We hire out inspection equipment to harbour authorities, dam owners and fish farms, with crews working from quays and small boats.
We need a portable autonomous underwater vehicle that runs missions by itself and can also be piloted over a tether.

1. Volume: 40 vehicles a year.
2. Cost: parts under EUR 15,000 a vehicle, and no more than EUR 5,000 of tooling for the whole product.
3. Depth: 200 m, in sea water and fresh water.
4. Endurance: four hours at an average draw of 250 W on one charge. It must recharge within eight hours without the hull being opened.
5. Movement: ahead, astern and turning; rising, diving, pitching and rolling under control while standing still. Sideways travel isn't needed. It must make headway against 3 knots.
6. Sight: a forward camera that can look 40 degrees up and down, with its own lights.
7. Handling: no more than 30 kg in air, lifted by two people. Either lifting point must bear the whole vehicle. It stands on a deck unaided.
8. Transport: it goes into our cases, 1,400 x 450 x 450 mm inside, ready to use.
9. Safety: if power or command is lost, it floats up.
10. Trim: a crew can change it between sea and fresh water on deck, without opening the hull.
11. Fits our stock: the tether ends in a six-pin, 10 A wet-mate plug with an M14 x 1 locking sleeve. Our add-on sensors use M10 x 1.5 hull fittings, and one such port must be free.
12. Service: our workshop takes out battery and electronics with hand tools, and can renew every hull seal.

The tether, its reel and the control console are bought separately.

The designer's answer:

**What the water asks**

At 200 m the pressure is 1,025 x 9.81 x 200 = 2.0 MPa. On deck, one handle may carry everything: 30 x 9.81 = 294 N, so I use 300 N.

The 30 kg limit turns out not to be the hard one. A 184 mm hull, 858 long from tail cone to dome clamp, displaces 22.8 litres. With everything else I estimate 27.7 litres, or 28.4 kg of sea water. To float up unpowered, the vehicle must weigh less than that, so I aim for 28.0 kg.

**One tube, with the battery under the boards**

Four hours at 250 W needs 1,000 Wh. A bought 7S12P lithium pack gives 1,008 Wh in 540 x 72 x 60 mm and weighs 4.7 kg. Placed end to end with the electronics, it would add 540 to a vehicle that is already 1,225 long, and the case takes 1,400. So the pack lies low on 684 mm rails with the trays above it. That also puts the weight low.

The rack is 149 across and passes through rings of 150 bore. Ring, seals and wall around it bring the hull to 184.

The tubes are 6061-T6 with a 6 mm wall. Hoop stress is 2.0 x 92 / 6 = 31 MPa; the thinner land under the joint screws lies outside the seals, with the sea on both sides. Even without its rings the tube would buckle only at 2 x 69,000 / 0.89 x (6/178)³ = 5.9 MPa. Pressure alone would allow less, but the countersunk heads go 3 mm deep. Stainless tube of 3 mm would have no depth for them, and would weigh about 11.5 kg against 7.6.

One 840 mm tube would need only four hull O-rings. I take three tubes, each under 300 long, because a general-purpose lathe can bore them accurately from the ends. The price is two coupling rings and twelve O-rings. Each joint has two 3.55 mm cords in 2.8 mm of depth, a squeeze of 21%, and six radial M4 screws outside the seals. Nothing is bonded there, so every seal can be renewed. Two pry slots at each tube end start the joint.

Where thruster pads and ports need thread, the end tubes thicken inward to 12 mm. Blind holes stop 3 mm short of the dry side. The aft bulkhead is 16 mm thick: 1.24 x 2.0 x (75/16)² = 55 MPa, before the local effect of its ports. That about doubles it, to 110 MPa against a yield of 240.

**Five thrusters, no shaft seals**

Fins steer only when moving, so hovering needs thrust. Two thrusters facing ahead give surge and yaw. Two upright ones could give heave and either pitch or roll, not both, so I use three: a pair forward and one in the tail. A sixth would only buy sideways travel.

A dry motor would need a shaft seal against 2.0 MPa, five times over. I choose flooded outrunners with coated windings, running in water-lubricated bushes. Vents through rotor and propeller hub let the motors fill and drain.

A 70 mm propeller of 105 pitch at 3,600 rpm has a pitch speed of 6.3 m/s. I estimate 56 N at rest and 33 N at 4 knots, where it takes the motor's full rated 0.4 N m. At rest it takes more, so 56 N is for short spells; the motor's peak is 0.6 N m. At 3 knots, a drag coefficient of 1 on about 0.05 m² of frontal area gives 61 N. The rear pair has at least 66 N. The coefficient looks pessimistic for this shape, but it is a guess, and the tether's pull isn't counted: 5 N to spare doesn't show headway.

Thrust reaches the rotor's bush flange at 56 N over 58 mm², about 1 MPa. The duct's foot sees 56 x 44 = 2.5 N m, or some 65 N in each of two M3 screws 19 mm from the other pair.

**Looking out**

The camera tilts about the centre of a bought acrylic dome of 73 radius and 6 wall, so it looks squarely through the dome at every angle. Dome stress is 2.0 x 73 / 12 = 12 MPa. Camera and cradle need about 0.04 kg x 9.81 x 0.02 m = 0.008 N m; the servo gives 0.2. A pin in an arc slot ends the travel just past 45 degrees. Two lamps sit in clamps on the front thruster pads.

**Standing, lifting and trimming**

Two skids of 6.35 mm plate splay 29 degrees. With the whole vehicle on one upright, 294 x sin 29 = 143 N bends the plate over 114 mm. At the screw row, 29 mm wide without the two holes, that is 84 MPa, against a yield of 240.

The handles are 12 mm rod welded to the end tubes, which avoids bolts near the dry side. A large hand in a thick glove is about 105 mm wide and 45 thick. With 27 mm under the bar its grip could be lost and the vehicle dropped, so I leave 50 there, and 120 between the legs. A 300 N side pull, 56 mm above the hull, gives 300 x 56 / (2 x 170) = 49 MPa at the leg roots, where welding leaves a yield of about 80; 10 mm rod would see 84.

Going from sea to fresh water loses about 0.7 kg of lift. Trim plates on studs under the belly are each worth 50 g: 22 for the sea, 9 for fresh water. Two stacks, fore and aft, set lift and pitch separately. Foam fills the narrower part of the flooded tail cone.

**Making forty a year**

The tooling limit rules out moulds: two hands of propeller, ducts, motor bases and hub cones would use it up. These pieces, and the tail, cone and pads, are printed in PA12. Tubes and rings are turned, skids and rack plates are laser-cut, and rails are sawn bar. All five thrusters share one motor unit.

Pack, motors, speed controllers, computer, modem, radio, lamps and hull fittings are bought. The power and control boards are our own. Three zinc anodes protect hull and skids; joint, saddle and skid screws go in with zinc paste on masked seats, to bond the pieces to them.

**Cables and the order of work**

Thruster, lamp and tether cables enter through M10 fittings; the antenna and beacon leads come in through M16 stems. The front motor and lamp cables enter ahead of the rack and have plugs behind the nose, of one pattern for motors and another for lamps. Port and starboard plugs are alike, so a check of thrust directions must catch a swap. The rear thrusters have wet plugs under the belly; the tail thruster and tether socket have theirs in the cone. The tether's strength member is tied to the rear handle.

The handles are welded on before the end tubes are bored, so weld distortion is cut away. The three tubes are joined, the rack slides in from aft on its bulkhead, then come tail, thrusters, nose, saddles, skids and the ties of the rear cables.

For service the nose comes off, the two cable ties are undone, the plugs are pulled and the rack is drawn aft. The skids stay on: 12 joint screws and the 4 screws of the two end saddles free both ends, and the joint screw at the keel comes out through a hole in the saddle.

**Check against the brief**

- Volume: met in principle; no process needs a larger batch.
- Cost: not costed. Before release the parts must be priced against EUR 15,000, and any jigs against the EUR 5,000 for tooling. Printing instead of moulds, one motor unit and bought electronics serve it.
- Depth: to be tested under pressure. Hull stresses are low, and dome, penetrators, switch and lamps are rated for 300 m; the vent valve and the blanking plug have no stated rating yet, and must be bought with one for 200 m or more.
- Endurance: missed once the pack has aged. New, it gives 1,008 / 250 = 4.03 hours; with a fifth of its capacity gone, 3.2. Before release the pack must grow by what its cells lose in service: for a fifth, 1,000 / 0.8 = 1,250 Wh. That adds about 1.1 kg, against 0.4 kg of lift, and makes charging 6.2 hours plus the taper; room on the rails and more lift have to be worked out. The model still has the 1,008 Wh pack.
- Charging: 40 Ah at 8 A is five hours plus the taper, through the tether socket, which leaves three of the eight hours for the taper. Met.
- Movement: the layout gives all five motions; 3 knots is to be tested, as is bush life. First the drag of the drawn shape and its tether has to be worked out; if it exceeds 66 N, the rear thrusters must grow.
- Camera: 45 degrees each way, for the 40 asked. Met, with lamps.
- Mass: 28.0 kg estimated, and 28.0 + 1.1 = 29.1 kg with the larger pack. That leaves 0.9 kg for whatever gives it lift; to be weighed.
- Lifting and standing: met by calculation. Either handle bears the whole vehicle and takes a hand in a thick glove. The runners touch the deck about 205 apart, with the weight midway.
- Case: 1,225 x 380 x 389 mm over skid tips, ducts and antenna, in a case of 1,400 x 450 x 450. Met.
- Floating up and trim: to be tested. The thruster lines are live only while the control board holds them on, and I estimate 0.4 kg of lift at sea; the tank will settle the plate counts.
- Interfaces: six-pin, 10 A tether socket with M14 x 1 thread, and one blanked M10 x 1.5 port. Met.
- Service: met with hand tools for battery, electronics and joint seals; 16 screws free the rack. Renewing the O-ring under a cable fitting also means taking a plug off its cable and refitting it. The cables under the belly, which let the thrusters unplug, can still snag. A caught loop could hold the vehicle down against 0.4 kg of lift, so none hangs free; the hazard stays open until they get a guard, which isn't in the model yet. Each rear thruster's cable runs along its skid and is tied to the aft upright, clear of the trim plates, with a hook-and-loop tie that can be undone; the front ones go a short way to their fittings.

design.py (build123d, millimetres) builds the pieces and their assembly, and ends with product, the parts list, where each made piece names the folder of its shop programs. Its other words: bodies: what moves as one, the first standing still; joins: how the copies of a body hold; joints: a tree, each at 0 in the pose drawn; holds_by: the pair that keeps a setting, or hand, or load; cables: drawn only; order: each copy with the way it comes from, and how far; show: about six seconds of the product at work; yearly: how many are made in a year; spec: the ratings, loads, sizes and flows of such a product; drives: what moves each axis; balances: it walks, flies, swims or balances. Part 1 of 3:

FILE: design.py
"""Portable autonomous underwater vehicle: five thrusters, tilting camera, 200 m.

Hull frame: x runs from the fins' trailing edge to the nose, along the hull's axis; +y is port.
A bearing round the hull is measured from port (0) over the top (90).
"""
from math import asin, atan2, cos, hypot, pi, radians, sin, sqrt, tan

from build123d import *


# ---------------------------------------------------------------- hull
LENGTH, WIDTH = 1200, 380
HULL_R = 92
SEAL_R, LAND_R = 86, 87  # seal bore and the wider bore under the joint screws
THICK_R, REAR_THICK, FRONT_THICK = 80, (48, 136), (100, 242)  # each end tube's thick band for pad screws, and in the front tube for ports and handle too, from its aft end
REAR_RELIEF = (62, 108)  # the rear band is bored out between its two rows of screws
RING_R = 75  # bore of couplings, bulkhead and nose ring
NECKED_R, FUNNEL_R = 80, 83  # under its O-rings a spigot's bore widens to a funnel for the rack
END_TUBE, MID_TUBE = 280, 260  # between the shoulders
RIB_R, LIP, RING_BAND, BULKHEAD_BAND, NOSE_BAND = 89.4, 4.9, 10, 5, 5  # each tube's lips cover the ribs that it stands on
CONE_END = 275  # seams placed for tubes under 300 long
REAR_X = CONE_END + BULKHEAD_BAND
MID_X = REAR_X + END_TUBE + RING_BAND
FRONT_X = MID_X + MID_TUBE + RING_BAND
NOSE_X = FRONT_X + END_TUBE
COUPLINGS = (MID_X - RING_BAND / 2, FRONT_X - RING_BAND / 2)
SPIGOT, LAND, LAND_PLAY, SEAL_PLAY = 34, 13, 0.08, 0.05
SPIGOT_R = LAND_R - LAND_PLAY
GROOVES, GROOVE_W, GROOVE_DEEP, HULL_CORD = (17.5, 25), 4.5, 2.8, 3.55  # static grooves for ISO 3601 O-rings 165 x 3.55
LEAD_IN, EDGE = 20, 0.4  # slope that an O-ring climbs; edge break
ROW = 8  # joint screws from a tube's end
ALL_ROUND = (30, 90, 150, 210, 270, 330)
HEAD_SUNK, JOINT_SUNK = 0.3, 0.8  # heads of the rack's and the hull's countersunk screws under the face
PRY_W, PRY_DEEP, PRY_CORNER, PRY_BEARINGS = 16, 2.5, 3.3, (52, 232)  # two opposed slots for a blade in each tube end, past its shoulder
PLATE_AFT, PLATE_FORE, WELL_R = -8, 8, 70  # bulkhead plate from its shoulder, and its wet recess
CONE_SEAT_R, CONE_SEAT, CONE_ROW, CONE_SCREW_R = 84, 13, 7, 88.8
BULKHEAD_PORTS = {"tail": (0, 0), "tether": (0, -36), "port": (31, -18), "starboard": (-31, -18), "depth": (-31, 18)}
ANODE_D, ANODE_T, ANODE_AT, SADDLE_ANODE_X = 30, 5, (27, 46), 3  # one on the bulkhead, and one in open water under each middle saddle
CABLE_SLOT_X = 254  # the rear thrusters' cables enter the cone through open slots
PORT_FACE_D, PORT_FACE_R, PORT_BEARINGS = 21, 91.3, (232, 308)  # spot faces of the M10 ports
FRONT_PORT_X, SERVICE_PORT_X, LAMP_PORT_X = 988, 1025, 1062  # motor cables, vent and payload, lamp cables: all ahead of the rack
HANDLE_D, HANDLE_SPAN, HANDLE_TOP, HANDLE_BEND, HANDLE_SEAT = 12, 132, 148, 20, 1  # room for a thick glove; its welded legs bear a side pull of 300 N
REAR_HANDLE_X, FRONT_HANDLE_X = 400, 1010

# ---------------------------------------------------------------- nose
DOME_R, DOME_WALL, FLANGE_R, DOME_X = 73, 6, 78, 1134
WEB, WEB_R = 14, 64  # web of the nose ring behind the dome
DOME_GROOVE = (69.8, 73.5, 2)  # inner and outer radius and depth, for a 140 x 2.65 O-ring
CLAMP_T, CLAMP_ROUND, CLAMP_SCREW_R, CLAMP_SEAT = 8.5, 5, 83, 5.5
CLAMP_BEARINGS = [22.5 + 45 * k for k in range(8)]
BRACKET_SCREW_R, BRACKET_BEARINGS = 69, (50, 130, 240, 300)  # uneven, so that the mount fits one way

# ---------------------------------------------------------------- on top
SWITCH_X, ANTENNA_X, BEACON_X = 616, 694, 768
FIN_CHORD, FIN_THICK, FIN_AHEAD, FIN_TOP = 90, 30, 30, 197
FIN_GAP, FIN_SCREW_Y, FIN_SCREW_Z = 1, 13, 20  # the fin is screwed to its stem before potting, and stands clear of the hull, so that only the flange seats
KEY_X, KEY, KEYWAY, KEYWAY_DEEP, KEY_LIFT = -38, (20, 7.8), (22, 8.2), 2.5, 0.3  # a key under the fin, aft of the stem, sets the compass along the hull
STEM_FACE_D, STEM_FACE_R, STEM_SEAL_D, STEM_SEAL_DEEP = 28, 90.8, 21.2, 1.55
STEM_D, STEM_BORE, STEM_LONG, STEM_THREAD, STEM_FLANGE_D, STEM_FLANGE = 16, 7, 21, 15, 26, 4  # M16 x 1.5
STEM_PLUG_D, STEM_PLUG, STEM_WELL_D = 20, 24, 10  # the sea presses the potting in the well against its floor
WASHER_SIDE, WASHER_Z, STEM_NUT, SWITCH_NUT_LONG, SWITCH_NUT_Z = 30, 81, 8, 20, 75.5
AERIAL_D, AERIAL_LONG, MAST_ROOF = 16, 60, 100
COMPASS, COMPASS_X = (12, 4, 16), -17  # in the top of the fin, 175 above the battery
BEACON_D, BEACON_HIGH, BEACON_FOOT_D, BEACON_FOOT, BEACON_CUP = 38, 30, 56, 11, 3

# ---------------------------------------------------------------- tail
NECK_X, NECK_R, NECK_SEAT_R, NECK_SEAT, NECK_BORE_R, NECK_SCREW_R = 112, 31, 25, 12, 16, 27.2
NECK_BEARINGS = (0, 60, 120, 180, 240, 285)  # the last is out of step, so that the tail fits one way
CONE_SKIN = [(NECK_X, NECK_R), (135, 43), (162, 59), (190, 72), (216, 82), (244, 89.3), (CONE_END, HULL_R)]
CONE_ROOM = [(122, 32), (162, 55), (190, 68.5), (214, 77.5)]  # the foam fills it
TAIL_X, TAIL_R, TAIL_RIM, TAIL_RIM_LONG, TAIL_DROP = 50, 44, 33, 53, 8
FIN_ANGLE = 35
FIN_ROWS = [(4, 105, 6.4), (22, 102, 6.2), (40, 94, 5.8), (58, 82, 5.2), (76, 65, 4.5), (94, 42, 3.7), (104, 24, 3.1), (112, 6, 2.2)]  # radius, chord, thickness
SOCKET_X, SOCKET_Z, SOCKET_SIDE, SOCKET_WALL, SOCKET_SHANK = 230, -81, 18, 8, 21
SOCKET_BOOT = 8  # the socket is moulded onto its cable
WET_PLUG, TAIL_WAY_D = (15, 46), 16  # a thruster's wet plug, and the way through the tail that passes it
# A split grommet shuts that way round the cable, and so keeps the tail propeller's suction from the depth sensor in the cone
TAIL_GROMMET_D, TAIL_GROMMET_LIP, TAIL_GROMMET_SHANK = 20, 2, 8
CONE_PLUG, CONE_PLUG_SLIM = (14, 44), 10.5  # wet plug of the tether socket, whose own half passes the socket's hole and nut
SOCKET_FACE_X, SLEEVE_LONG, PLUG_LONG = 210, 24, 56

# ---------------------------------------------------------------- thrusters (z toward the hub cone, x toward the foot)
DUCT_R, DUCT_HALF, THROAT_R, FOOT_X, FOOT_SIDE, FOOT_PITCH = 43, 24, 36, 44, 30, 19
DUCT_SECTION = [(37.3, -DUCT_HALF), (THROAT_R, -10), (THROAT_R, 8), (36.6, 17), (38, 22.3), (40.2, DUCT_HALF),
                (42.4, 22), (DUCT_R, 16), (42.4, 0), (41, -14), (39.6, -DUCT_HALF)]
THRUSTER_Y = WIDTH / 2 - DUCT_R
REAR_THRUSTER_X, FRONT_THRUSTER_X = 365, 1025
HUB_R, HUB_CONE_TIP, WAKE_CONE, WAKE_CONE_TIP = 19.5, 54, -22, -50
ARM_Z, ARM_R, ARM_FOOT, ARM_SCREW_R, ARM_BEARINGS = 18.5, 38.4, 7.4, 40.6, (45, 135, 225, 315)
BASE_FROM, BASE_TO, COLLAR_ROOM_R = 11.5, 26, 7
MOUNT_R, MOUNT_FROM, MOUNT_TO, MOUNT_SCREW_R, CONE_SCREW_Z = 15, 12, 17, 11, 32  # flange of the bearing tube
TUBE_R, TUBE_END, BUSH_R, BUSH_LONG, BUSH_LIP, SHAFT_R, END_PLAY = 5, -9, 3.5, 5, 1, 2.5, 0.15
BUSH_OVERSIZE, BUSH_BORE = 0.06, 5.14  # free sizes: pressed into its 7 H7 seat the bore closes to 5.08, which leaves 0.1 on the shaft
STATOR_R, STACK, WINDING, AIR_GAP, MAGNET, TEETH, POLES = 14, 16, 1.8, 0.4, 2, 9, 12
ROTOR_R, ROTOR_END, ROTOR_PLATE, ROTOR_RIM, ROTOR_SCREW_R, SHAFT_END, SHAFT_FLAT = 17.5, -16, 5, 10, 10, 25, 2
VENT_D, VENT_R, VENT_BEARINGS = 4.5, 12, (60, 120, 240, 300)  # in line through rotor and propeller hub: air leaves the motor, and brine and sand drain
COLLAR_R, COLLAR_LONG = 6, 6
COLLAR_Z = MOUNT_TO + BUSH_LIP + END_PLAY
LEAD_Z, LEAD_R, LEAD_D, LEAD_SLOT = 21, 16, 5, 6.35  # the motor cable leaves the stator sideways from a potted elbow, which passes an open slot
PROP_R, PROP_PITCH, PROP_WALL, BLADES = 35, 105, 3, 3  # at 3600 rpm 56 N at rest, and 33 N at 4 knots with 0.4 N m
BLADE_ROWS = [(15, 20, 3), (22, 24, 2.6), (29, 26, 2.1), (36, 22, 1.7)]  # radius, chord, thickness
PAD_Y = THRUSTER_Y - FOOT_X
PAD_SEAT_R, PAD_FOOT_SEAT = 96.3, 6.5
REAR_PAD_SCREWS = [(x, a) for x in (-30, 30) for a in (-11, 11)]  # from the thruster, bearing
FRONT_PAD_SCREWS = [(x, a) for x in (27, 51) for a in (-14.5, 14.5)]
REAR_PAD, FRONT_PAD, FRONT_PAD_X = (96, 56, 26), (68, 36), 38  # length, height and corner; half axes of the oval, and its middle
LAMP_D, LAMP_LONG, LAMP_X, LAMP_Y, LAMP_CLAMP_X, LAMP_CLAMP = 30, 64, 1084, 128, 1116, 12
LAMP_EAR_Y, LAMP_EAR = LAMP_Y + 23, 7

# ---------------------------------------------------------------- skids (x, and distance from the hull's axis)
SPLAY, SKID_T, SKID_TOP, SKID_R, RUNNER, STRUT_W, SLOT_W = 29, 6.35, 94, 218, 25, 28, 6.5
STRUT_HEAD, STRUT_FLARE = 40, (112, 132)  # each upright widens to its screws under the belly
SADDLE_SHIFT, SADDLE_LONG, SADDLE_Z, SADDLE_R, SADDLE_SCREW_Y, SADDLE_SEAT_Z = 18, 45, -106, 113, 14, -100.4
SADDLES = [(REAR_X + ROW, 1), (MID_X + ROW, -1), (FRONT_X + ROW, 1), (NOSE_X - ROW, 1)]  # screw row, and the way to its strut
STRUTS = [x + way * SADDLE_SHIFT for x, way in SADDLES]
SKID_SCREW_R, SKID_SCREW_X = 104, 7
TIE_X, TIE_R, TIE_W, TIE_DROP = STRUTS[0] + (STRUT_W + SLOT_W) / 4, 143, 10, 5.2  # ties of the rear thrusters' cables, on the aft uprights; from the skid's inner face to the cable's middle
RUNNER_SLOTS = [(362, 424), (460, 522), (596, 658), (682, 744), (768, 830), (908, 984), (1020, 1096)]
# Trim weights are stacked on studs under the belly, at the first and the last saddle; each takes 50 g of lift
TRIM_W, TRIM_T, TRIM_CORNER, TRIM_STUD_Y, TRIM_STUD_Z, TRIM_STUD = 76, 6.35, 6, 26, -98, 110
TRIM_STACKS = (9, 13)  # aft and fore: level, with 0.4 kg of lift at sea; fresh water takes 2 and 7
AXIS_Z = SKID_R * cos(radians(SPLAY)) + (SKID_T / 2 - EDGE) * sin(radians(SPLAY))
HULL = Pos(0, 0, AXIS_Z)

# ---------------------------------------------------------------- rack
RACK_R, RACK_TOP, DISC_T, DISC_OPEN_R, FRAME_T = 74.5, 62, 4.76, 46, 8
FRAME_PLAY, LEAD_GAP, KEEL_GAP = 0.5, (50, 36), (16, -67)  # the hull's own leads lie in gaps at the top and the keel, so that the rack slides past them
RAIL, RAIL_LONG, UPPER_RAIL, LOWER_RAIL = 10, 684, (62, 5), (23, -60)  # the lower rails carry the battery, and are the rack's runners
RAILS = [(side * y, z) for y, z in (UPPER_RAIL, LOWER_RAIL) for side in (1, -1)]
DISC_X = REAR_X + PLATE_FORE
RAIL_X = DISC_X + DISC_T
RACK_END = RAIL_X + RAIL_LONG
DISC_SCREWS = [(40, 49), (-40, 49), (48, -42), (-48, -42)]
FRONT_PLATE_R, FRONT_PLATE_TOP = 73, 14
PROBE, PROBE_XS = (20, 10, 3), (440, 700, 895)  # one leak probe on the floor of each tube
MOTOR_LANE, LANE_HOLE_D = (52, -20), 16  # way of the front motor cables beside the battery
BATTERY, BATTERY_CORNER, BED_T = (540, 72, 60), 4, 1
BED_Z = LOWER_RAIL[1] + RAIL / 2
BATTERY_Z = BED_Z + BED_T + BATTERY[2] / 2
CUSHION_T, CUSHION_SEAT, CUSHION_W, CUSHION_HIGHS = 6, 4, 60, (36, 56)  # foam behind and before the battery, free and squeezed
BATTERY_X = RACK_END - CUSHION_SEAT - BATTERY[0]
STRAP_W, STRAP_T, STRAP_XS = 20, 1.5, (490, 700, 910)
BATTERY_LEAD_D, BATTERY_PINS, BATTERY_PLUG = 5.5, 11, (365, 0, 54)
BATTERY_PADS, BATTERY_PAD_HOLE = 14, 4.4  # where the plug's two leads are soldered into the power board
STOP_X, STOP_LEG, STOP_T, STOP_SCREW = BATTERY_X - CUSHION_SEAT, 40, 4, 28  # an angle behind the battery
TRAY_T, TRAY_W, TRAY_Z, TRAY_SCREW = 1.9, 134, UPPER_RAIL[1] + RAIL / 2, 12
FRAME_ROOM = FRAME_T / 2 + FRAME_PLAY
TRAYS = {"power": (RAIL_X + 5, COUPLINGS[0] - FRAME_ROOM),
         "control": (COUPLINGS[0] + FRAME_ROOM, COUPLINGS[1] - FRAME_ROOM),
         "computer": (COUPLINGS[1] + FRAME_ROOM, RACK_END - 5)}
CABLE_WINDOW, WINDOW_CORNER, EDGING = (321, 36, 100), 5, 1  # in the power tray: middle, length, width; wall of its grommet
DECK_Z, STANDOFF, BOARD_T = TRAY_Z + TRAY_T, 8, 1.6
BOARD_Z = TRAY_Z + STANDOFF
ESC, ESC_X, ESC_PITCH, LINE_PITCH = (45, 16, 9), 366, 21, 18  # pitch of the speed controllers, and of their lines on the boards
ESC_YS, LINE_YS = [[k * pitch for k in (-2, -1, 0, 1, 2)] for pitch in (ESC_PITCH, LINE_PITCH)]
# A bar is screwed down on a standoff on both sides of each controller, so that neither bar nor tray bows, and the standoffs set the squeeze
ESC_POST, ESC_POST_YS = 12, [(k + 0.5) * ESC_PITCH for k in range(-3, 3)]
ESC_BAR, ESC_LIP, ESC_PLAY = (115, 50, 4), 1.5, 0.4  # its two lips hold the controllers' ends, above their cables
GAP_PAD, ESC_SEAT = 1.5, ESC_POST - TRAY_T - ESC[2]  # thermal pad under each controller, free and squeezed
# Each board's tray, middle, size, hole pitch and screw
BOARDS = {"power": ("power", (472, 0), (110, 110), (100, 100), 3),
          "control": ("control", (770, 0), (90, 104), (80, 94), 3),
          "radio": ("control", (655, -22), (60, 40), (52, 32), 3),
          "modem": ("control", (630, 30), (70, 42), (62, 34), 3),
          "computer": ("computer", (912, 0), (85, 56), (58, 49), 2.5)}
COMPUTER_HOLE_SHIFT = 10
# Sockets on the two boards, from each board's middle
POWER_SOCKETS = {"battery": (44, 0), "tether": (-32, 48), "switch": (48, -36), "link": (48, -21), "lamp 1": (48, 17), "lamp 2": (48, 27),
                 "computer": (48, 37), "modem": (34, 48), **{f"esc {k + 1}": (-47, y) for k, y in enumerate(LINE_YS)}}
CONTROL_SOCKETS = {"link": (-39, -18), "depth": (-39, -36), "battery": (-16, -45), "radio": (-39, 0), "servo": (39, -25), "computer": (39, -11),
                   "compass": (39, 21), "beacon": (39, 34), "leak": (39, -36), **{f"esc {k + 1}": (-28, y - LINE_PITCH / 2) for k, y in enumerate(LINE_YS)}}

# ---------------------------------------------------------------- leads
# Clips under the crown carry the leads of switch, mast and beacon above all that slides in with the rack
CROWN_D, CROWN_LANES = 2.5, {"switch": -6, "antenna": -3, "beacon": 0, "compass": 3}
CROWN_Z, CROWN_DIP = 66, 61.5  # height of the leads, and of their bends under the stems
TALL_CLIPS, LOW_CLIPS = (655, 731, 915), [(COUPLINGS[1], RING_R), (965, THICK_R), (1030, THICK_R)]  # stations in the seal bore; stations and bores
CLIP_LONG, CLIP_W, CLIP_FINGER, CLIP_BARB = 12, 22, 1.6, 1
CLIP_SLOT = (15, CROWN_D - 0.2)  # the finger presses on the leads
# Each circuit's plug fits no other: 2, 3, 4, 5 and 6 pins in shells of their own size and colour, a flat servo plug and an SMA pair
ROUND_PLUGS = {"Switch": (6, 20), "Lamp": (9, 24), "Compass": (7, 22), "Beacon": (8, 22), "Leak": (10, 24)}  # diameter and length, mated
SERVO_PLUG, SERVO_LEAD_D, SMA, SMA_FLATS, SMA_NUT = (10, 5, 28), 3.2, (6.3, 28), 8, 8

# ---------------------------------------------------------------- camera mount (origin on the tilt axis)
TILT, TILT_STOP, STOP_R, STOP_PIN_D = 45, 49, 11, 3
BRACKET_X, BRACKET_T, BRACKET_R = NOSE_X - WEB - DOME_X, 4, 74
CHEEK_IN, CHEEK_OUT, CHEEK_R, CRADLE_BACK, CAMERA_X, CAMERA_SIDE, CAMERA_PITCH = 19, 25, 14.5, -14, -6, 32, 28
HORN_Y, HORN_W, HORN_LONG = 22, 8, 12
SERVO, SERVO_Y, SERVO_Z, SERVO_EAR_Y, SERVO_HOLES = (13, 28, 29), 26, -7.5, 33, 35
CRADLE_PLAY = 0.6
PIVOT_Y, PIN_Y = -CHEEK_OUT - CRADLE_PLAY - BUSH_LIP, -CHEEK_IN - 1

# ---------------------------------------------------------------- holes: drill, depth at full size, tap and its depth
M3_BLIND = dict(d=2.5, depth=8.2, tap=3, tap_depth=7.4)
M4_BLIND = dict(d=3.3, depth=9.4, tap=4, tap_depth=8.3)
# Holes in the pressure wall keep 3 of metal between the drill's point and the dry side, and each is filled by a screw
M4_HULL = dict(d=3.3, depth=7.9, tap=4, tap_depth=6.8)
M5_HULL = dict(d=4.2, depth=7.8, tap=5, tap_depth=6.6)
M4_SUNK, M4_JOINT = [dict(d=4.5, countersink=8.96 + 2 * sunk) for sunk in (HEAD_SUNK, JOINT_SUNK)]
PILOT, SMALL_PILOT, INSERT_D, INSERT_LONG, STANDOFF_D = 2.3, 1.7, 4, 6, 4.2
LOW, HIGH = (Align.CENTER, Align.CENTER, Align.MIN), (Align.CENTER, Align.CENTER, Align.MAX)
X, Y, Z = Vector(1, 0, 0), Vector(0, 1, 0), Vector(0, 0, 1)


# ================================================================ helpers
def outward(bearing):
    return Vector(0, cos(radians(bearing)), sin(radians(bearing)))


def on_hull(x, bearing, r):
    return X * x + outward(bearing) * r


def seat(at, way, across=None):
    """A place at a point, with its z along a direction."""
    return Location(Plane(origin=at, z_dir=way, x_dir=across))


def radial_seat(x, bearing, r):
    return seat(on_hull(x, bearing, r), outward(bearing), X)


def hole(at, along, **sizes):
    return dict(at=tuple(Vector(at)), along=tuple(Vector(along)), **sizes)


def tapped_through(size, drill, wall):
    pitch = size - drill
    return dict(d=drill, depth=wall + 4 * pitch, tap=size, tap_depth=wall + 2.2 * pitch)


def drill(holes):
    """Cuts drilled, tapped and countersunk holes into the part being built."""
    tools = []
    for h in holes:
        r, top = h["d"] / 2, 1
        side = [(r, h["depth"]), (0, h["depth"] + r * tan(radians(31))), (0, -top)]
        if "tap" in h:
            side += [(h["tap"] / 2, -top), (h["tap"] / 2, h["tap_depth"]), (r, h["tap_depth"])]
        elif "countersink" in h:
            side += [(h["countersink"] / 2 + top, -top), (r, h["countersink"] / 2 - r)]
        else:
            side += [(r, -top)]
        section = Face(Wire.make_polygon([(a, 0, b) for a, b in side]))
        tools.append(Solid.revolve(section, 360, Axis.Z).moved(seat(h["at"], h["along"])))
    add(tools, mode=Mode.SUBTRACT)


def polygon(points, plane=Plane.XY):
    """A sketch through corners (u, v) or (u, v, corner radius)."""
    with BuildSketch(plane) as sketch:
        with BuildLine():
            Polyline([p[:2] for p in points], close=True)
        make_face()
        for u, v, radius in (p for p in points if len(p) == 3):
            fillet(sketch.vertices().sort_by_distance((u, v, 0))[0], radius)
    return sketch.sketch


def foil(chord, thick, tail, plane):
    """A streamlined section from its trailing edge at the origin to its nose at +x."""
    side = [(0, tail / 2), (0.4 * chord, 0.39 * thick + 0.11 * tail), (0.7 * chord, thick / 2), (0.88 * chord, 0.42 * thick), (0.97 * chord, 0.25 * thick)]
    with BuildSketch(plane) as sketch:
        with BuildLine():
            add(Edge.make_spline([Vector(p) for p in (*side, (chord, 0), *[(u, -v) for u, v in side[::-1]])], parameters=[0, 4, 7, 9, 10.2, 11, 11.8, 13, 15, 18, 22]))
            Line((0, -tail / 2), side[0])
        make_face()
    return sketch.sketch


def ogive(base, tip):
    """Half section of a hub cone about z."""
    with BuildSketch(Plane.XZ) as sketch:
        with BuildLine():
            Spline((HUB_R, base), (0.72 * HUB_R, base + 0.6 * (tip - base)), (0, tip), tangents=[(0, tip - base), (-HUB_R, 0.2 * (tip - base))])
            Polyline((0, tip), (0, base), (HUB_R, base))
        make_face()
    return sketch.sketch


def hull_skin(gap=0):
    """Trims the part being built to lie on the hull, or a gap above it."""
    Cylinder(HULL_R + gap, 400, rotation=(0, 90, 0), mode=Mode.SUBTRACT)


# ================================================================ pressure hull
def tube_mouth(end, way):
    """(x, r) from the tip of a tube's lip inward: shoulder, screw land, lead-in, seal bore."""
    ramp = (LAND_R - SEAL_R) / tan(radians(LEAD_IN))
    return [(end + way * s, r) for s, r in ((-LIP, RIB_R + 0.1 + EDGE), (EDGE - LIP, RIB_R + 0.1), (0, RIB_R + 0.1),
                                (0, LAND_R + EDGE), (EDGE, LAND_R), (LAND + EDGE, LAND_R), (LAND + EDGE + ramp, SEAL_R))]


def spigot(shoulder, way, grooved=True):
    """(x, r) from a shoulder out to the spigot's end."""
    seal = SEAL_R - SEAL_PLAY
    grooves = [p for s in GROOVES for p in ((s, seal), (s, SEAL_R - GROOVE_DEEP), (s + GROOVE_W, SEAL_R - GROOVE_DEEP), (s + GROOVE_W, seal))]
    side = [(0, SPIGOT_R), (LAND - 1, SPIGOT_R), (LAND, seal), *(grooves if grooved else []), (SPIGOT - 2, seal),
            (SPIGOT, seal - 2 * tan(radians(LEAD_IN)))]
    return [(shoulder + way * s, r) for s, r in side]


def funnel(shoulder, way):
    """(x, r) from a spigot's end in to the bore under its screws."""
    side = [(SPIGOT, FUNNEL_R), (SPIGOT - 4, NECKED_R), (LAND + NECKED_R - RING_R, NECKED_R), (LAND, RING_R)]
    return [(shoulder + way * s, r) for s, r in side]


def band(aft, fore, r=RIB_R):
    return [(aft, r - EDGE), (aft + EDGE, r), (fore - EDGE, r), (fore, r - EDGE)]


def bore_step(x, way, slope=2):
    """(x, r) from the seal bore over a broken edge onto a thick band, which lies that way from x."""
    return [(x - way * slope, SEAL_R), (x, THICK_R + EDGE), (x + way * EDGE, THICK_R)]


def tube_section(length, thick=None, relief=None):
    recess = bore_step(relief[1], 1, 0)[::-1] + bore_step(relief[0], -1, 0) if relief else []
    step = bore_step(thick[1], -1) + recess + bore_step(thick[0], 1)[::-1] if thick else []
    return band(-LIP, length + LIP, HULL_R) + tube_mouth(length, -1) + step + tube_mouth(0, 1)[::-1]


def joint_holes(x, r):
    """One row of joint screws: clearance holes in a tube, or tapped holes in the spigot inside it."""
    return [hole(on_hull(x, a, r), -outward(a), **(dict(M4_JOINT, depth=7) if r == HULL_R else M4_HULL)) for a in ALL_ROUND]


def saddle_holes(x, r):
    return [hole((x, y, -sqrt(r * r - y * y)), Z, **(dict(d=5.5, depth=7) if r == HULL_R else M5_HULL)) for y in (SADDLE_SCREW_Y, -SADDLE_SCREW_Y)]


def pad_holes(x, screws):
    return [hole(on_hull(x + dx, a + side, HULL_R), -outward(a + side), **M4_HULL) for side in (0, 180) for dx, a in screws]


def port_hole(x, bearing):
    return hole(on_hull(x, bearing, PORT_FACE_R), -outward(bearing), **tapped_through(10, 8.5, PORT_FACE_R - THICK_R))


def port_face():
    """Cuts the spot face of a port, with its low rim broken at 45 degrees."""
    Cone(PORT_FACE_D / 2, PORT_FACE_D / 2 + 1, 1, align=LOW, mode=Mode.SUBTRACT)


def pry_slots(tube, length):
    """Cuts the slots in both ends of the tube being built, and breaks their rims: a blade twisted in each starts the spigot out of its seals."""
    with Locations([radial_seat(x, a, SEAL_R) for x in (-LIP, length + LIP) for a in PRY_BEARINGS]):
        add(extrude(PRY_SLOT, HULL_R - SEAL_R + 1, mode=Mode.PRIVATE), mode=Mode.SUBTRACT)
    rims = [e for e in tube.edges(Select.NEW) if hypot((e @ 0.5).Y, (e @ 0.5).Z) > HULL_R - EDGE / 4]
    chamfer(rims, EDGE)


PRY_SLOT = RectangleRounded(2 * (LIP + PRY_DEEP), PRY_W, PRY_CORNER)
# Each end tube from its aft end: section, jig holes
END_ROWS = joint_holes(ROW, HULL_R) + saddle_holes(ROW, HULL_R) + joint_holes(END_TUBE - ROW, HULL_R)
REAR_TUBE = dict(section=tube_section(END_TUBE, REAR_THICK, REAR_RELIEF), ports=[], handle=REAR_HANDLE_X - REAR_X,
                 holes=END_ROWS + pad_holes(REAR_THRUSTER_X - REAR_X, REAR_PAD_SCREWS))
FRONT_TUBE = dict(section=tube_section(END_TUBE, FRONT_THICK), ports=[x - FRONT_X for x in (FRONT_PORT_X, SERVICE_PORT_X, LAMP_PORT_X)], handle=FRONT_HANDLE_X - FRONT_X,
                  holes=END_ROWS + saddle_holes(END_TUBE - ROW, HULL_R) + pad_holes(FRONT_THRUSTER_X - FRONT_X, FRONT_PAD_SCREWS))
MID_SECTION, SWITCH_HOLE_D = tube_section(MID_TUBE), 10.2
MID_HOLES = joint_holes(ROW, HULL_R) + saddle_holes(ROW, HULL_R) + joint_holes(MID_TUBE - ROW, HULL_R)


def end_tube(section, holes, ports, handle):
    with BuildPart() as tube:
        revolve(polygon(section), Axis.X)
        for x in ports:
            with Locations([radial_seat(x, a, PORT_FACE_R) for a in PORT_BEARINGS]):
                port_face()
        with Locations([(handle + side * HANDLE_SPAN / 2, 0, HULL_R - HANDLE_SEAT) for side in (1, -1)]):
            Cylinder(HANDLE_D / 2 + 0.1, 4, align=LOW, mode=Mode.SUBTRACT)
        pry_slots(tube, END_TUBE)
        drill(holes + [port_hole(x, a) for x in ports for a in PORT_BEARINGS])
    return tube.part


def make_rear_tube():
    return end_tube(**REAR_TUBE)


def make_front_tube():
    return end_tube(**FRONT_TUBE)


def make_middle_tube():
    with BuildPart() as tube:
        revolve(polygon(MID_SECTION), Axis.X)
        with Locations([(x - MID_X, 0, STEM_FACE_R) for x in (ANTENNA_X, BEACON_X)]):
            Cylinder(STEM_FACE_D / 2, 2, align=LOW, mode=Mode.SUBTRACT)
            Cylinder(STEM_SEAL_D / 2, STEM_SEAL_DEEP, align=HIGH, mode=Mode.SUBTRACT)
            Cylinder(STEM_D / 2 + 0.1, 10, align=HIGH, mode=Mode.SUBTRACT)
        with Locations((SWITCH_X - MID_X, 0, PORT_FACE_R)):
            port_face()
            Cylinder(SWITCH_HOLE_D / 2, 10, align=HIGH, mode=Mode.SUBTRACT)
        with BuildSketch(Plane.XY.offset(HULL_R)):  # keyway for the mast
            with Locations((ANTENNA_X + KEY_X - MID_X, 0)):
                SlotOverall(*KEYWAY)
        extrude(amount=-KEYWAY_DEEP, mode=Mode.SUBTRACT)
        pry_slots(tube, MID_TUBE)
        drill(MID_HOLES)
    return tube.part


# A coupling is screwed in both its tubes; only its fore end carries a saddle, and is tapped for it
COUPLING_ROW = RING_BAND / 2 + ROW
COUPLING_HOLES = joint_holes(-COUPLING_ROW, SPIGOT_R) + joint_holes(COUPLING_ROW, SPIGOT_R) + saddle_holes(COUPLING_ROW, SPIGOT_R)


def coupling_section():
    half = RING_BAND / 2
    return (spigot(-half, -1) + funnel(-half, -1))[::-1] + band(-half, half) + spigot(half, 1) + funnel(half, 1)


def make_coupling_ring():
    with BuildPart() as ring:
        revolve(polygon(coupling_section()), Axis.X)
        drill(COUPLING_HOLES)
    return ring.part


BULKHEAD_AFT = -BULKHEAD_BAND - CONE_SEAT
BULKHEAD_WET_SIDE = [(PLATE_AFT, WELL_R), (BULKHEAD_AFT + EDGE, WELL_R), (BULKHEAD_AFT, WELL_R + EDGE),
                     (BULKHEAD_AFT, CONE_SEAT_R - 1), (BULKHEAD_AFT + 1, CONE_SEAT_R), (-BULKHEAD_BAND, CONE_SEAT_R)]
BULKHEAD_RIM_HOLES = (joint_holes(ROW, SPIGOT_R) + saddle_holes(ROW, SPIGOT_R)
                      + [hole(on_hull(-BULKHEAD_BAND - CONE_ROW, a, CONE_SEAT_R), -outward(a), **M4_BLIND) for a in ALL_ROUND])
BULKHEAD_FACE_HOLES = ([hole((PLATE_AFT, y, z), X, **tapped_through(10, 8.5, PLATE_FORE - PLATE_AFT)) for y, z in BULKHEAD_PORTS.values()]
                       + [hole((PLATE_AFT, *ANODE_AT), X, **M4_BLIND)] + [hole((PLATE_FORE, y, z), -X, **dict(M4_BLIND, depth=9.5, tap_depth=8.4)) for y, z in DISC_SCREWS])


def make_bulkhead():
    with BuildPart() as bulkhead:
        revolve(polygon([(PLATE_AFT, 0), *BULKHEAD_WET_SIDE, *band(-BULKHEAD_BAND, 0), *spigot(0, 1), *funnel(0, 1), (PLATE_FORE, RING_R), (PLATE_FORE, 0)]), Axis.X)
        drill(BULKHEAD_RIM_HOLES + BULKHEAD_FACE_HOLES)
    return bulkhead.part


NOSE_MOUTH = [(-SPIGOT, RING_R + 1), (1 - SPIGOT, RING_R)]
NOSE_SEAT = [(NOSE_BAND, FLANGE_R + 0.2 + EDGE), (NOSE_BAND - EDGE, FLANGE_R + 0.2), (0, FLANGE_R + 0.2), (0, WEB_R + EDGE), (-EDGE, WEB_R)]
NOSE_HOLES = (joint_holes(-ROW, SPIGOT_R) + saddle_holes(-ROW, SPIGOT_R) + [hole(on_hull(NOSE_BAND, a, CLAMP_SCREW_R), -X, **M3_BLIND) for a in CLAMP_BEARINGS]
              + [hole(on_hull(-WEB, a, BRACKET_SCREW_R), X, **M3_BLIND) for a in BRACKET_BEARINGS])


def make_nose_ring():
    inner, outer, deep = DOME_GROOVE
    with BuildPart() as ring:
        revolve(polygon([*NOSE_MOUTH[::-1], *spigot(0, -1)[::-1], *band(0, NOSE_BAND), *NOSE_SEAT, (-WEB, WEB_R), (-WEB, RING_R)]), Axis.X)
        with BuildSketch(Plane.YZ):
            Circle(outer)
            Circle(inner, mode=Mode.SUBTRACT)
        extrude(amount=-deep, mode=Mode.SUBTRACT)
        drill(NOSE_HOLES)
    return ring.part


CLAMP_BORE_R = DOME_R + 0.4
CLAMP_SECTION = [(0, CLAMP_BORE_R + 1), (0, HULL_R - EDGE), (EDGE, HULL_R), (CLAMP_T, HULL_R, CLAMP_ROUND),
                 (CLAMP_T, CLAMP_BORE_R + EDGE), (CLAMP_T - EDGE, CLAMP_BORE_R), (1, CLAMP_BORE_R)]
CLAMP_HOLE_D, CLAMP_HEAD_D = 3.4, 6.35


def make_dome_clamp():
    with BuildPart() as ring:
        revolve(polygon(CLAMP_SECTION), Axis.X)
        with Locations([seat(on_hull(CLAMP_T, a, CLAMP_SCREW_R), X) for a in CLAMP_BEARINGS]):
            CounterBoreHole(CLAMP_HOLE_D / 2, CLAMP_HEAD_D / 2, CLAMP_T - CLAMP_SEAT)
    return ring.part


def make_dome():
    middle, inner = DOME_X - NOSE_X, DOME_R - DOME_WALL
    with BuildPart() as dome:
        with BuildSketch():
            with BuildLine():
                Polyline((middle, inner), (0, inner), (0, FLANGE_R), (NOSE_BAND, FLANGE_R), (NOSE_BAND, DOME_R), (middle, DOME_R))
                CenterArc((middle, 0), DOME_R, 0, 90)
                CenterArc((middle, 0), inner, 0, 90)
                Line((middle + inner, 0), (middle + DOME_R, 0))
            make_face()
        revolve(axis=Axis.X)
    return dome.part


HANDLE_LEG = HANDLE_TOP - HULL_R + HANDLE_SEAT


def make_handle():
    half = HANDLE_SPAN / 2
    with BuildPart() as handle:
        with BuildLine():
            FilletPolyline((-half, 0, 0), (-half, 0, HANDLE_LEG), (half, 0, HANDLE_LEG), (half, 0, 0), radius=HANDLE_BEND)
        with BuildSketch():
            with Locations((-half, 0)):
                Circle(HANDLE_D / 2)
        sweep()
    return handle.part


# ================================================================ antenna and beacon (z = 0 on the hull's spot face)
STEM_SHANK = [(STEM_BORE / 2, -STEM_LONG), (STEM_D / 2 - 1, -STEM_LONG), (STEM_D / 2, 1 - STEM_LONG), (STEM_D / 2, 0), (STEM_FLANGE_D / 2, 0)]
STEM_TOP = STEM_FLANGE + STEM_PLUG
ANTENNA_STEM_SECTION = STEM_SHANK + [(STEM_FLANGE_D / 2, STEM_FLANGE), (STEM_PLUG_D / 2, STEM_FLANGE),
                                     (STEM_PLUG_D / 2, STEM_TOP - 1), (STEM_PLUG_D / 2 - 1, STEM_TOP),
                                     (STEM_WELL_D / 2, STEM_TOP), (STEM_WELL_D / 2, 0), (STEM_BORE / 2, 0)]
ANTENNA_STEM_HOLES = [hole((0, side * STEM_PLUG_D / 2, FIN_SCREW_Z), -Y * side, **tapped_through(3, 2.5, (STEM_PLUG_D - STEM_WELL_D) / 2)) for side in (1, -1)]
FIN_SOCKET_R, COMPASS_SLOT = STEM_PLUG_D / 2 + 0.2, (COMPASS[0] + 4, COMPASS[1] + 1)
# The two leads through the potting, from the antenna and from the compass down to the stem's end
AERIAL_LEAD = [(1.6, 0, MAST_ROOF - AERIAL_LONG), (1.6, 0, -STEM_LONG)]
COMPASS_LEAD = [(COMPASS_X + 3, 0, MAST_ROOF - COMPASS[2]), (COMPASS_X + 3, 0, 42), (-1.8, 0, STEM_TOP + 1), (-1.8, 0, -STEM_LONG)]
BEACON_FOOT_SECTION = STEM_SHANK + [(STEM_FLANGE_D / 2, 2), (BEACON_FOOT_D / 2, 2), (BEACON_FOOT_D / 2, 7), (BEACON_D / 2 + 3, BEACON_FOOT), (BEACON_D / 2 + 0.1, BEACON_FOOT),
                                    (BEACON_D / 2 + 0.1, BEACON_FOOT - BEACON_CUP), (STEM_BORE / 2, BEACON_FOOT - BEACON_CUP)]


def turned(section):
    """A plain body of revolution about z from corners (r, z)."""
    with BuildPart() as part:
        revolve(polygon(section, Plane.XZ), Axis.Z)
    return part.part


def make_antenna_stem():
    with BuildPart() as stem:
        revolve(polygon(ANTENNA_STEM_SECTION, Plane.XZ), Axis.Z)
        drill(ANTENNA_STEM_HOLES)
    return stem.part


def make_beacon_foot():
    return turned(BEACON_FOOT_SECTION)


def make_beacon_potting():
    """Epoxy round the stripped lead: a second barrier behind the transducer's bond."""
    return sleeve(CROWN_D, STEM_BORE, -STEM_LONG, BEACON_FOOT - BEACON_CUP)


def make_antenna_fin():
    with BuildPart() as fin:
        extrude(foil(FIN_CHORD, FIN_THICK, 7, Plane((FIN_AHEAD - FIN_CHORD, 0, -3))), FIN_TOP - STEM_FACE_R + 3, dir=Z)
        fillet(fin.edges().filter_by(Axis.Z), 2.5)
        fillet(fin.faces().sort_by(Axis.Z)[-1].edges(), 2)
        with Locations((0, 0, -STEM_FACE_R)):
            hull_skin(FIN_GAP)
        with BuildSketch(Plane.XY.offset(HULL_R - KEYWAY_DEEP + KEY_LIFT - STEM_FACE_R)):
            with Locations((KEY_X, 0)):
                SlotOverall(*KEY)
        extrude(amount=KEYWAY_DEEP + 2 * FIN_GAP)
        chamfer(fin.faces().filter_by(Plane.XY).sort_by(Axis.Z)[0].edges(), EDGE)
        with Locations((0, 0, STEM_FLANGE)):
            Cylinder(STEM_FLANGE_D / 2 + 0.25, 10, align=HIGH, mode=Mode.SUBTRACT)
            Cylinder(FIN_SOCKET_R, MAST_ROOF - STEM_FLANGE, align=LOW, mode=Mode.SUBTRACT)
        with Locations((COMPASS_X + 1, 0, MAST_ROOF)):  # the compass slides up this slot, and the potting is poured into it
            Box(*COMPASS_SLOT, MAST_ROOF + 2, align=HIGH, mode=Mode.SUBTRACT)
        with Locations([seat((0, side * FIN_SCREW_Y, FIN_SCREW_Z), Y * side) for side in (1, -1)]):
            Cylinder(3.1, 4, align=LOW, mode=Mode.SUBTRACT)
            Cylinder(1.7, 5, align=HIGH, mode=Mode.SUBTRACT)
    return fin.part


def make_mast_potting():
    """Epoxy that fills the fin and the stem; both leads are stripped inside it, so that no water creeps along them."""
    with BuildPart() as potting:
        with BuildSketch(Plane.XY.offset(STEM_FLANGE)):
            with Locations((COMPASS_X + 1, 0)):
                Rectangle(*COMPASS_SLOT)
            Circle(FIN_SOCKET_R, mode=Mode.SUBTRACT)
        extrude(amount=MAST_ROOF - STEM_FLANGE)
        revolve(polygon([(0, -STEM_LONG), (STEM_BORE / 2, -STEM_LONG), (STEM_BORE / 2, 0), (STEM_WELL_D / 2, 0), (STEM_WELL_D / 2, STEM_TOP),
                         (FIN_SOCKET_R, STEM_TOP), (FIN_SOCKET_R, MAST_ROOF), (0, MAST_ROOF)], Plane.XZ), Axis.Z)
        with Locations((0, 0, MAST_ROOF)):
            Cylinder(AERIAL_D / 2, AERIAL_LONG, align=HIGH, mode=Mode.SUBTRACT)
        with Locations((COMPASS_X, 0, MAST_ROOF)):
            Box(*COMPASS, align=HIGH, mode=Mode.SUBTRACT)
        with Locations(AERIAL_LEAD[0]):
            Cylinder(CROWN_D / 2, MAST_ROOF, align=HIGH, mode=Mode.SUBTRACT)
        with BuildLine():
            FilletPolyline(COMPASS_LEAD, radius=20)
        with BuildSketch(Plane(COMPASS_LEAD[0])):
            Circle(CROWN_D / 2)
        sweep(mode=Mode.SUBTRACT)
    return potting.part


WASHER_HOLE_D = 16.5
SWITCH_NUT_HOLES = [hole((0, 0, 0), Z, **tapped_through(10, 8.5, SEAL_R - SWITCH_NUT_Z))]


def backing_section(z):
    """A block's section from its flat side at height z to the tube's bore, which keeps it from turning."""
    half = WASHER_SIDE / 2
    edge = sqrt(SEAL_R ** 2 - half ** 2) - z
    with BuildSketch(Plane.YZ) as sketch:
        with BuildLine():
            Polyline((-half, edge), (-half, 0), (half, 0), (half, edge))
            ThreePointArc((half, edge), (0, SEAL_R - z), (-half, edge))
        make_face()
    return sketch.sketch


def make_stem_washer():
    with BuildPart() as washer:
        extrude(backing_section(WASHER_Z), WASHER_SIDE / 2, both=True)
        Hole(WASHER_HOLE_D / 2)
    return washer.part


def make_switch_nut():
    with BuildPart() as nut:
        extrude(backing_section(SWITCH_NUT_Z), SWITCH_NUT_LONG / 2, both=True)
        drill(SWITCH_NUT_HOLES)
    return nut.part


def lead_clip(bore):
    """A block that is bonded under the crown of a bore. The leads are pushed in from the side, past the barb, and lie on its finger."""
    lane, half, (wide, high) = CROWN_Z - bore, CLIP_W / 2, CLIP_SLOT
    roof, floor = lane + high / 2, lane - high / 2
    with BuildPart() as clip:
        with BuildSketch(Plane.YZ):
            with Locations((0, floor - CLIP_FINGER)):
                Rectangle(CLIP_W, CLIP_FINGER - floor, align=(Align.CENTER, Align.MIN))
            with Locations((0, -bore)):
                Circle(bore, mode=Mode.INTERSECT)
            add(polygon([(-half, floor), (-wide / 2 - 1, floor + CLIP_BARB), (-wide / 2, floor + CLIP_BARB), (-wide / 2, floor), (wide / 2, floor, 1), (wide / 2, roof, 1),
                         (-wide / 2 - 1, roof), (-half, roof + CLIP_BARB)]), mode=Mode.SUBTRACT)
        extrude(amount=CLIP_LONG / 2, both=True)
    return clip.part


def make_tall_lead_clip():
    return lead_clip(SEAL_R)


def make_low_lead_clip():
    return lead_clip(RING_R)


# ================================================================ thrusters
def arm_seats(drop=0):
    """Where the four screws of a motor base bear in its duct."""
    return [Rot(0, 0, a) * seat((ARM_SCREW_R, 0, ARM_Z - drop), X) for a in ARM_BEARINGS]


def motor_seat(at, struts):
    """Adds the wake cone on its struts to the duct being built, and cuts the pockets and screw holes for the motor base."""
    add(at * revolve(ogive(WAKE_CONE, WAKE_CONE_TIP), Axis.Z, mode=Mode.PRIVATE))
    strut = polygon([(14, WAKE_CONE - 1), (HUB_R + 1, WAKE_CONE), (THROAT_R + 2, -16), (THROAT_R + 2, 0.6 - DUCT_HALF), (14, -31)], Plane.XZ)
    add([at * Rot(0, 0, a) * extrude(strut, 1.3, both=True, mode=Mode.PRIVATE) for a in struts])
    with Locations([at * Rot(0, 0, a) * Pos(ARM_R + 0.2 - 3, 0, ARM_Z - ARM_FOOT / 2) for a in ARM_BEARINGS]):
        Box(6, ARM_FOOT + 0.4, 30, align=LOW, mode=Mode.SUBTRACT)
    with Locations([at * place for place in arm_seats()]):
        Cylinder(3.1, 5, align=LOW, mode=Mode.SUBTRACT)
        Cylinder(1.6, 3, align=HIGH, mode=Mode.SUBTRACT)


FOOT_HOLES = [(u * FOOT_PITCH / 2, v * FOOT_PITCH / 2) for u in (1, -1) for v in (1, -1)]


def make_duct():
    with BuildPart() as duct:
        with BuildSketch(Plane.XZ):
            with BuildLine():
                Spline(DUCT_SECTION)
                Line(DUCT_SECTION[-1], DUCT_SECTION[0])
            make_face()
        revolve(axis=Axis.Z)
        with BuildPart() as foot:
            with BuildSketch(Plane.YZ.offset(FOOT_X)):
                RectangleRounded(FOOT_SIDE, FOOT_SIDE, 5.5)
            extrude(amount=-10)
            Cylinder(THROAT_R + 2, 2 * DUCT_HALF, mode=Mode.SUBTRACT)
        with Locations([seat((FOOT_X, y, z), X) for y, z in FOOT_HOLES]):
            Cylinder(INSERT_D / 2, INSERT_LONG + 1, align=HIGH, mode=Mode.SUBTRACT)
        motor_seat(Location(), (0, 90, 180, 270))
    return duct.part


def make_motor_base():
    with BuildPart() as base:
        with Locations((0, 0, BASE_FROM)):
            Cylinder(HUB_R, BASE_TO - BASE_FROM, align=LOW)
        with BuildSketch(Plane.YZ.offset(HUB_R - 2)) as arm:
            with Locations((0, ARM_Z)):
                Ellipse(1.9, ARM_FOOT / 2 - 0.2)
        blade = extrude(amount=14, mode=Mode.PRIVATE)
        with PolarLocations(0, len(ARM_BEARINGS), ARM_BEARINGS[0]):
            add(blade)
            with Locations((ARM_R - 4.5, 0, ARM_Z)):
                Box(9, ARM_FOOT, ARM_FOOT)
        with Locations(arm_seats()):
            Cylinder(PILOT / 2, 10, align=HIGH, mode=Mode.SUBTRACT)
        with Locations((0, 0, MOUNT_TO)):
            Cylinder(MOUNT_R + 0.2, 10, align=HIGH, mode=Mode.SUBTRACT)
        Hole(COLLAR_ROOM_R)
        with Locations((0, MOUNT_SCREW_R), (0, -MOUNT_SCREW_R)):
            Hole(1.7)
        with Locations((HUB_R - 6, 0, LEAD_Z + LEAD_D / 2 + 0.5)):  # cable way, open toward the stator
            Box(16, LEAD_SLOT, 15, align=HIGH, mode=Mode.SUBTRACT)
    return base.part


def make_hub_cone():
    with BuildPart() as cone:
        revolve(ogive(BASE_TO, HUB_CONE_TIP), Axis.Z)
        with Locations((0, 0, BASE_TO)):
            Cylinder(COLLAR_ROOM_R - 0.25, 1.2, align=HIGH)  # pilot
            Cylinder(SHAFT_R + 1.5, 3, mode=Mode.SUBTRACT)
        with Locations([(0, side * MOUNT_SCREW_R, CONE_SCREW_Z) for side in (1, -1)]):
            Cylinder(3.1, 25, align=LOW, mode=Mode.SUBTRACT)
            Cylinder(1.7, 8, align=HIGH, mode=Mode.SUBTRACT)
    return cone.part

BEARING_TUBE_SECTION = [(BUSH_R, TUBE_END + 0.3), (BUSH_R + 0.3, TUBE_END), (TUBE_R - 0.32, TUBE_END), (TUBE_R - 0.02, TUBE_END + 0.3),
                        (TUBE_R - 0.02, STACK / 2), (TUBE_R + 1.5, STACK / 2), (TUBE_R + 1.5, MOUNT_FROM),
                        (MOUNT_R - 0.3, MOUNT_FROM), (MOUNT_R, MOUNT_FROM + 0.3), (MOUNT_R, MOUNT_TO - EDGE),
                        (MOUNT_R - EDGE, MOUNT_TO), (BUSH_R + 0.3, MOUNT_TO), (BUSH_R, MOUNT_TO - 0.3)]
BEARING_TUBE_HOLES = [hole((0, side * MOUNT_SCREW_R, MOUNT_TO), -Z, **tapped_through(3, 2.5, MOUNT_TO - MOUNT_FROM)) for side in (1, -1)]


def make_bearing_tube():
    with BuildPart() as tube:
        revolve(polygon(BEARING_TUBE_SECTION, Plane.XZ), Axis.Z)
        with BuildSketch(Plane.XY.offset(MOUNT_FROM)):  # slot for the stator's lead
            with Locations((MOUNT_SCREW_R + 5, 0)):
                SlotCenterToCenter(10, LEAD_SLOT)
        extrude(amount=MOUNT_TO - MOUNT_FROM, mode=Mode.SUBTRACT)
        drill(BEARING_TUBE_HOLES)
    return tube.part


COLLAR_SECTION = [(SHAFT_R, 0.3), (SHAFT_R + 0.3, 0), (COLLAR_R - 0.3, 0), (COLLAR_R, 0.3), (COLLAR_R, COLLAR_LONG - 0.3),
                  (COLLAR_R - 0.3, COLLAR_LONG), (SHAFT_R + 0.3, COLLAR_LONG), (SHAFT_R, COLLAR_LONG - 0.3)]
COLLAR_HOLES = [hole((-COLLAR_R, 0, COLLAR_LONG / 2), X, d=2.5, depth=6.4, tap=3, tap_depth=5.2)]


def make_shaft_collar():
    with BuildPart() as collar:
        revolve(polygon(COLLAR_SECTION, Plane.XZ), Axis.Z)
        drill(COLLAR_HOLES)
    return collar.part


def vents():
    """Cuts the vent holes through the closed end of the rotor or propeller being built."""
    with Locations([Rot(0, 0, a) * Pos(VENT_R, 0, ROTOR_END - PROP_WALL) for a in VENT_BEARINGS]):
        Cylinder(VENT_D / 2, PROP_WALL + ROTOR_PLATE, align=LOW, mode=Mode.SUBTRACT)


def make_right_propeller():
    with BuildPart() as propeller:
        sections = []
        for r, chord, thick in BLADE_ROWS:
            angle = atan2(PROP_PITCH, 2 * pi * r)
            along = Vector(0, cos(angle), sin(angle))
            sections.append(foil(chord, thick, 1, Plane(X * r - along * chord / 2 - Z, along, X)))
        blade = loft(sections, mode=Mode.PRIVATE)
        with Locations((0, 0, ROTOR_END - PROP_WALL)):
            Cylinder(HUB_R, ROTOR_RIM - ROTOR_END + PROP_WALL, align=LOW)
        with PolarLocations(0, BLADES, 20):
            add(blade)
        Cylinder(PROP_R, 60, mode=Mode.INTERSECT)
        with Locations((0, 0, ROTOR_END)):
            Cylinder(ROTOR_R + 0.2, 40, align=LOW, mode=Mode.SUBTRACT)
        with Locations((ROTOR_SCREW_R, 0), (-ROTOR_SCREW_R, 0)):
            Hole(1.7)
        vents()
    return propeller.part


def make_left_propeller():
    with BuildPart() as propeller:
        add(mirror(make_right_propeller(), Plane.XZ, mode=Mode.PRIVATE))
    return propeller.part


def make_stator():
    with BuildPart() as stator:
        with BuildSketch():
            Circle(STATOR_R)
            Circle(STATOR_R - 1.2, mode=Mode.SUBTRACT)
            with PolarLocations(STATOR_R, TEETH, 180 / TEETH):
                Rectangle(4, 1.6, mode=Mode.SUBTRACT)
            Circle(TUBE_R + 2.3)
        extrude(amount=STACK / 2, both=True)
        with PolarLocations(9.95, TEETH):  # wound teeth
            Box(6.2, 4.6, STACK + 2 * WINDING)
        with Locations((MOUNT_SCREW_R, 0, STACK / 2 + 0.5)):  # the phase wires rise in a potted post
            Cylinder(LEAD_D / 2, LEAD_Z - STACK / 2, align=LOW)
        with BuildSketch(Plane.XY.offset(LEAD_Z)):  # and meet the cable in its elbow
            with Locations((MOUNT_SCREW_R, 0)):
                Circle(LEAD_D / 2 + 0.3)
                Rectangle(LEAD_R - MOUNT_SCREW_R, LEAD_D + 0.6, align=(Align.MIN, Align.CENTER))
        extrude(amount=LEAD_D / 2 + 0.2, both=True)
        Hole(TUBE_R)
    return stator.part


def make_rotor():
    ring, plate, thrust = STATOR_R + AIR_GAP + MAGNET, ROTOR_END + ROTOR_PLATE, TUBE_END - BUSH_LIP - END_PLAY
    shaft = SHAFT_R - 0.01
    with BuildPart() as rotor:
        revolve(polygon([(0, ROTOR_END), (ROTOR_R - EDGE, ROTOR_END), (ROTOR_R, ROTOR_END + EDGE), (ROTOR_R, ROTOR_RIM), (ring, ROTOR_RIM), (ring, plate), (TUBE_R, plate),
                         (TUBE_R, thrust), (shaft, thrust), (shaft, SHAFT_END - EDGE), (shaft - EDGE, SHAFT_END), (0, SHAFT_END)], Plane.XZ), Axis.Z)
        with PolarLocations(ring - MAGNET / 2 + 0.1, POLES):
            Box(MAGNET + 0.2, 6, STACK)
        with Locations((-SHAFT_FLAT - 1, 0, COLLAR_Z + EDGE)):
            Box(2, 6, 10, align=LOW, mode=Mode.SUBTRACT)
        with Locations([(side * ROTOR_SCREW_R, 0, ROTOR_END) for side in (1, -1)]):
            Cylinder(1.5, ROTOR_PLATE, align=LOW, mode=Mode.SUBTRACT)
        vents()
    return rotor.part


def make_bush():
    bore, outside = BUSH_BORE / 2, BUSH_R + BUSH_OVERSIZE / 2
    return turned([(bore, -BUSH_LONG), (BUSH_R - 0.3, -BUSH_LONG), (outside, 0.5 - BUSH_LONG), (outside, 0), (TUBE_R, 0), (TUBE_R, BUSH_LIP), (bore, BUSH_LIP)])


def pad_body(outline, screws):
    """The part that both pads share: a block on the port side of the hull, with seats for hull and duct screws."""
    with BuildPart() as pad:
        extrude(Plane.XZ.offset(-PAD_Y) * outline, 25, dir=-Y)
        fillet(pad.faces().sort_by(Axis.Y)[-1].edges(), 3)
        hull_skin()
        with Locations([radial_seat(x, a, PAD_SEAT_R) for x, a in screws]):
            Cylinder(3.9, 20, align=LOW, mode=Mode.SUBTRACT)
            Cylinder(2.25, 8, align=HIGH, mode=Mode.SUBTRACT)
        with Locations([seat((x, PAD_Y - PAD_FOOT_SEAT, z), -Y) for x, z in FOOT_HOLES]):
            Cylinder(3.1, 8, align=LOW, mode=Mode.SUBTRACT)
            Cylinder(1.7, 8, align=HIGH, mode=Mode.SUBTRACT)
    return pad.part


def make_rear_pad():
    return pad_body(RectangleRounded(*REAR_PAD), REAR_PAD_SCREWS)


def make_front_pad():
    x = LAMP_CLAMP_X - FRONT_THRUSTER_X
    body = pad_body(Pos(FRONT_PAD_X, 0) * Ellipse(*FRONT_PAD), FRONT_PAD_SCREWS)
    with BuildPart() as pad:
        add(body)
        with BuildSketch(Plane.YZ.offset(x)):  # slit clamp for the lamp
            with Locations((LAMP_Y, 0)):
                Circle(LAMP_D / 2 + 4.5)
            with Locations(((PAD_Y - 2 + LAMP_Y) / 2, 0)):
                Rectangle(LAMP_Y - PAD_Y + 2, 18)
            with Locations((LAMP_EAR_Y - 3, 0)):
                RectangleRounded(16, 2 * LAMP_EAR, 2)
            with Locations((LAMP_Y, 0)):
                Circle(LAMP_D / 2, mode=Mode.SUBTRACT)
            with Locations((LAMP_EAR_Y, 0)):
                Rectangle(20, 2, mode=Mode.SUBTRACT)
        extrude(amount=LAMP_CLAMP / 2, both=True)
        with Locations((x, LAMP_EAR_Y, 0)):
            Cylinder(1.7, LAMP_EAR, align=LOW, mode=Mode.SUBTRACT)
            Cylinder(INSERT_D / 2, LAMP_EAR, align=HIGH, mode=Mode.SUBTRACT)
    return pad.part


# ================================================================ tail
NECK_ROW_X = NECK_X - NECK_SEAT / 2
NECK_SEAT_DEEP = NECK_SEAT + 0.3
TAIL_MOTOR = Pos(TAIL_X, 0, -TAIL_DROP)
TAIL_WAY = seat((NECK_X - NECK_SEAT_DEEP - TAIL_GROMMET_LIP, 0, LEAD_Z - TAIL_DROP), X)  # under the grommet's flange, in line with the motor's cable


def make_tail():
    with BuildPart() as tail:
        with Locations((TAIL_X, 0, 0)):
            Cylinder(TAIL_R, 2 * TAIL_RIM + 2)
        with BuildSketch(Plane.XZ):  # the rim rises at the sides, where the fins meet it
            with Locations((TAIL_X, 0)):
                Ellipse(TAIL_RIM_LONG, TAIL_RIM)
        extrude(amount=TAIL_R + 1, both=True, mode=Mode.INTERSECT)
        revolve(polygon([(76, 0), (76, 22), (96, 27), (NECK_X - NECK_SEAT + 2, NECK_R - 1), (NECK_X, NECK_R), (NECK_X, 0)]), Axis.X)
        revolve(polygon([(0, 0), (0, 7, 3), (12, 10), (12, 0)]), Axis.X)
        fin = loft([foil(chord, thick, 1.4, Plane((0.5, 0, r))) for r, chord, thick in FIN_ROWS], mode=Mode.PRIVATE)
        add([Rot(a - 90, 0, 0) * fin for a in (FIN_ANGLE, 180 - FIN_ANGLE, 180 + FIN_ANGLE, -FIN_ANGLE)])
        with Locations((TAIL_X, 0, 0)):
            Hole(THROAT_R + 0.5)
        motor_seat(TAIL_MOTOR, (90, 270))
        with Locations(seat((NECK_X, 0, 0), X)):
            Cylinder(NECK_SEAT_R + 0.25, NECK_SEAT_DEEP, align=HIGH, mode=Mode.SUBTRACT)
        with Locations(TAIL_WAY):  # way for the motor's cable and plug, and a recess in which the cone's neck traps the grommet's flange
            Cylinder(TAIL_WAY_D / 2, 20, align=HIGH, mode=Mode.SUBTRACT)
            Cylinder(TAIL_GROMMET_D / 2 + 0.25, NECK_SEAT, align=LOW, mode=Mode.SUBTRACT)
        with Locations([radial_seat(NECK_ROW_X, a, NECK_SCREW_R) for a in NECK_BEARINGS]):
            Cylinder(3.1, 5, align=LOW, mode=Mode.SUBTRACT)
            Cylinder(1.6, 4, align=HIGH, mode=Mode.SUBTRACT)
    return tail.part
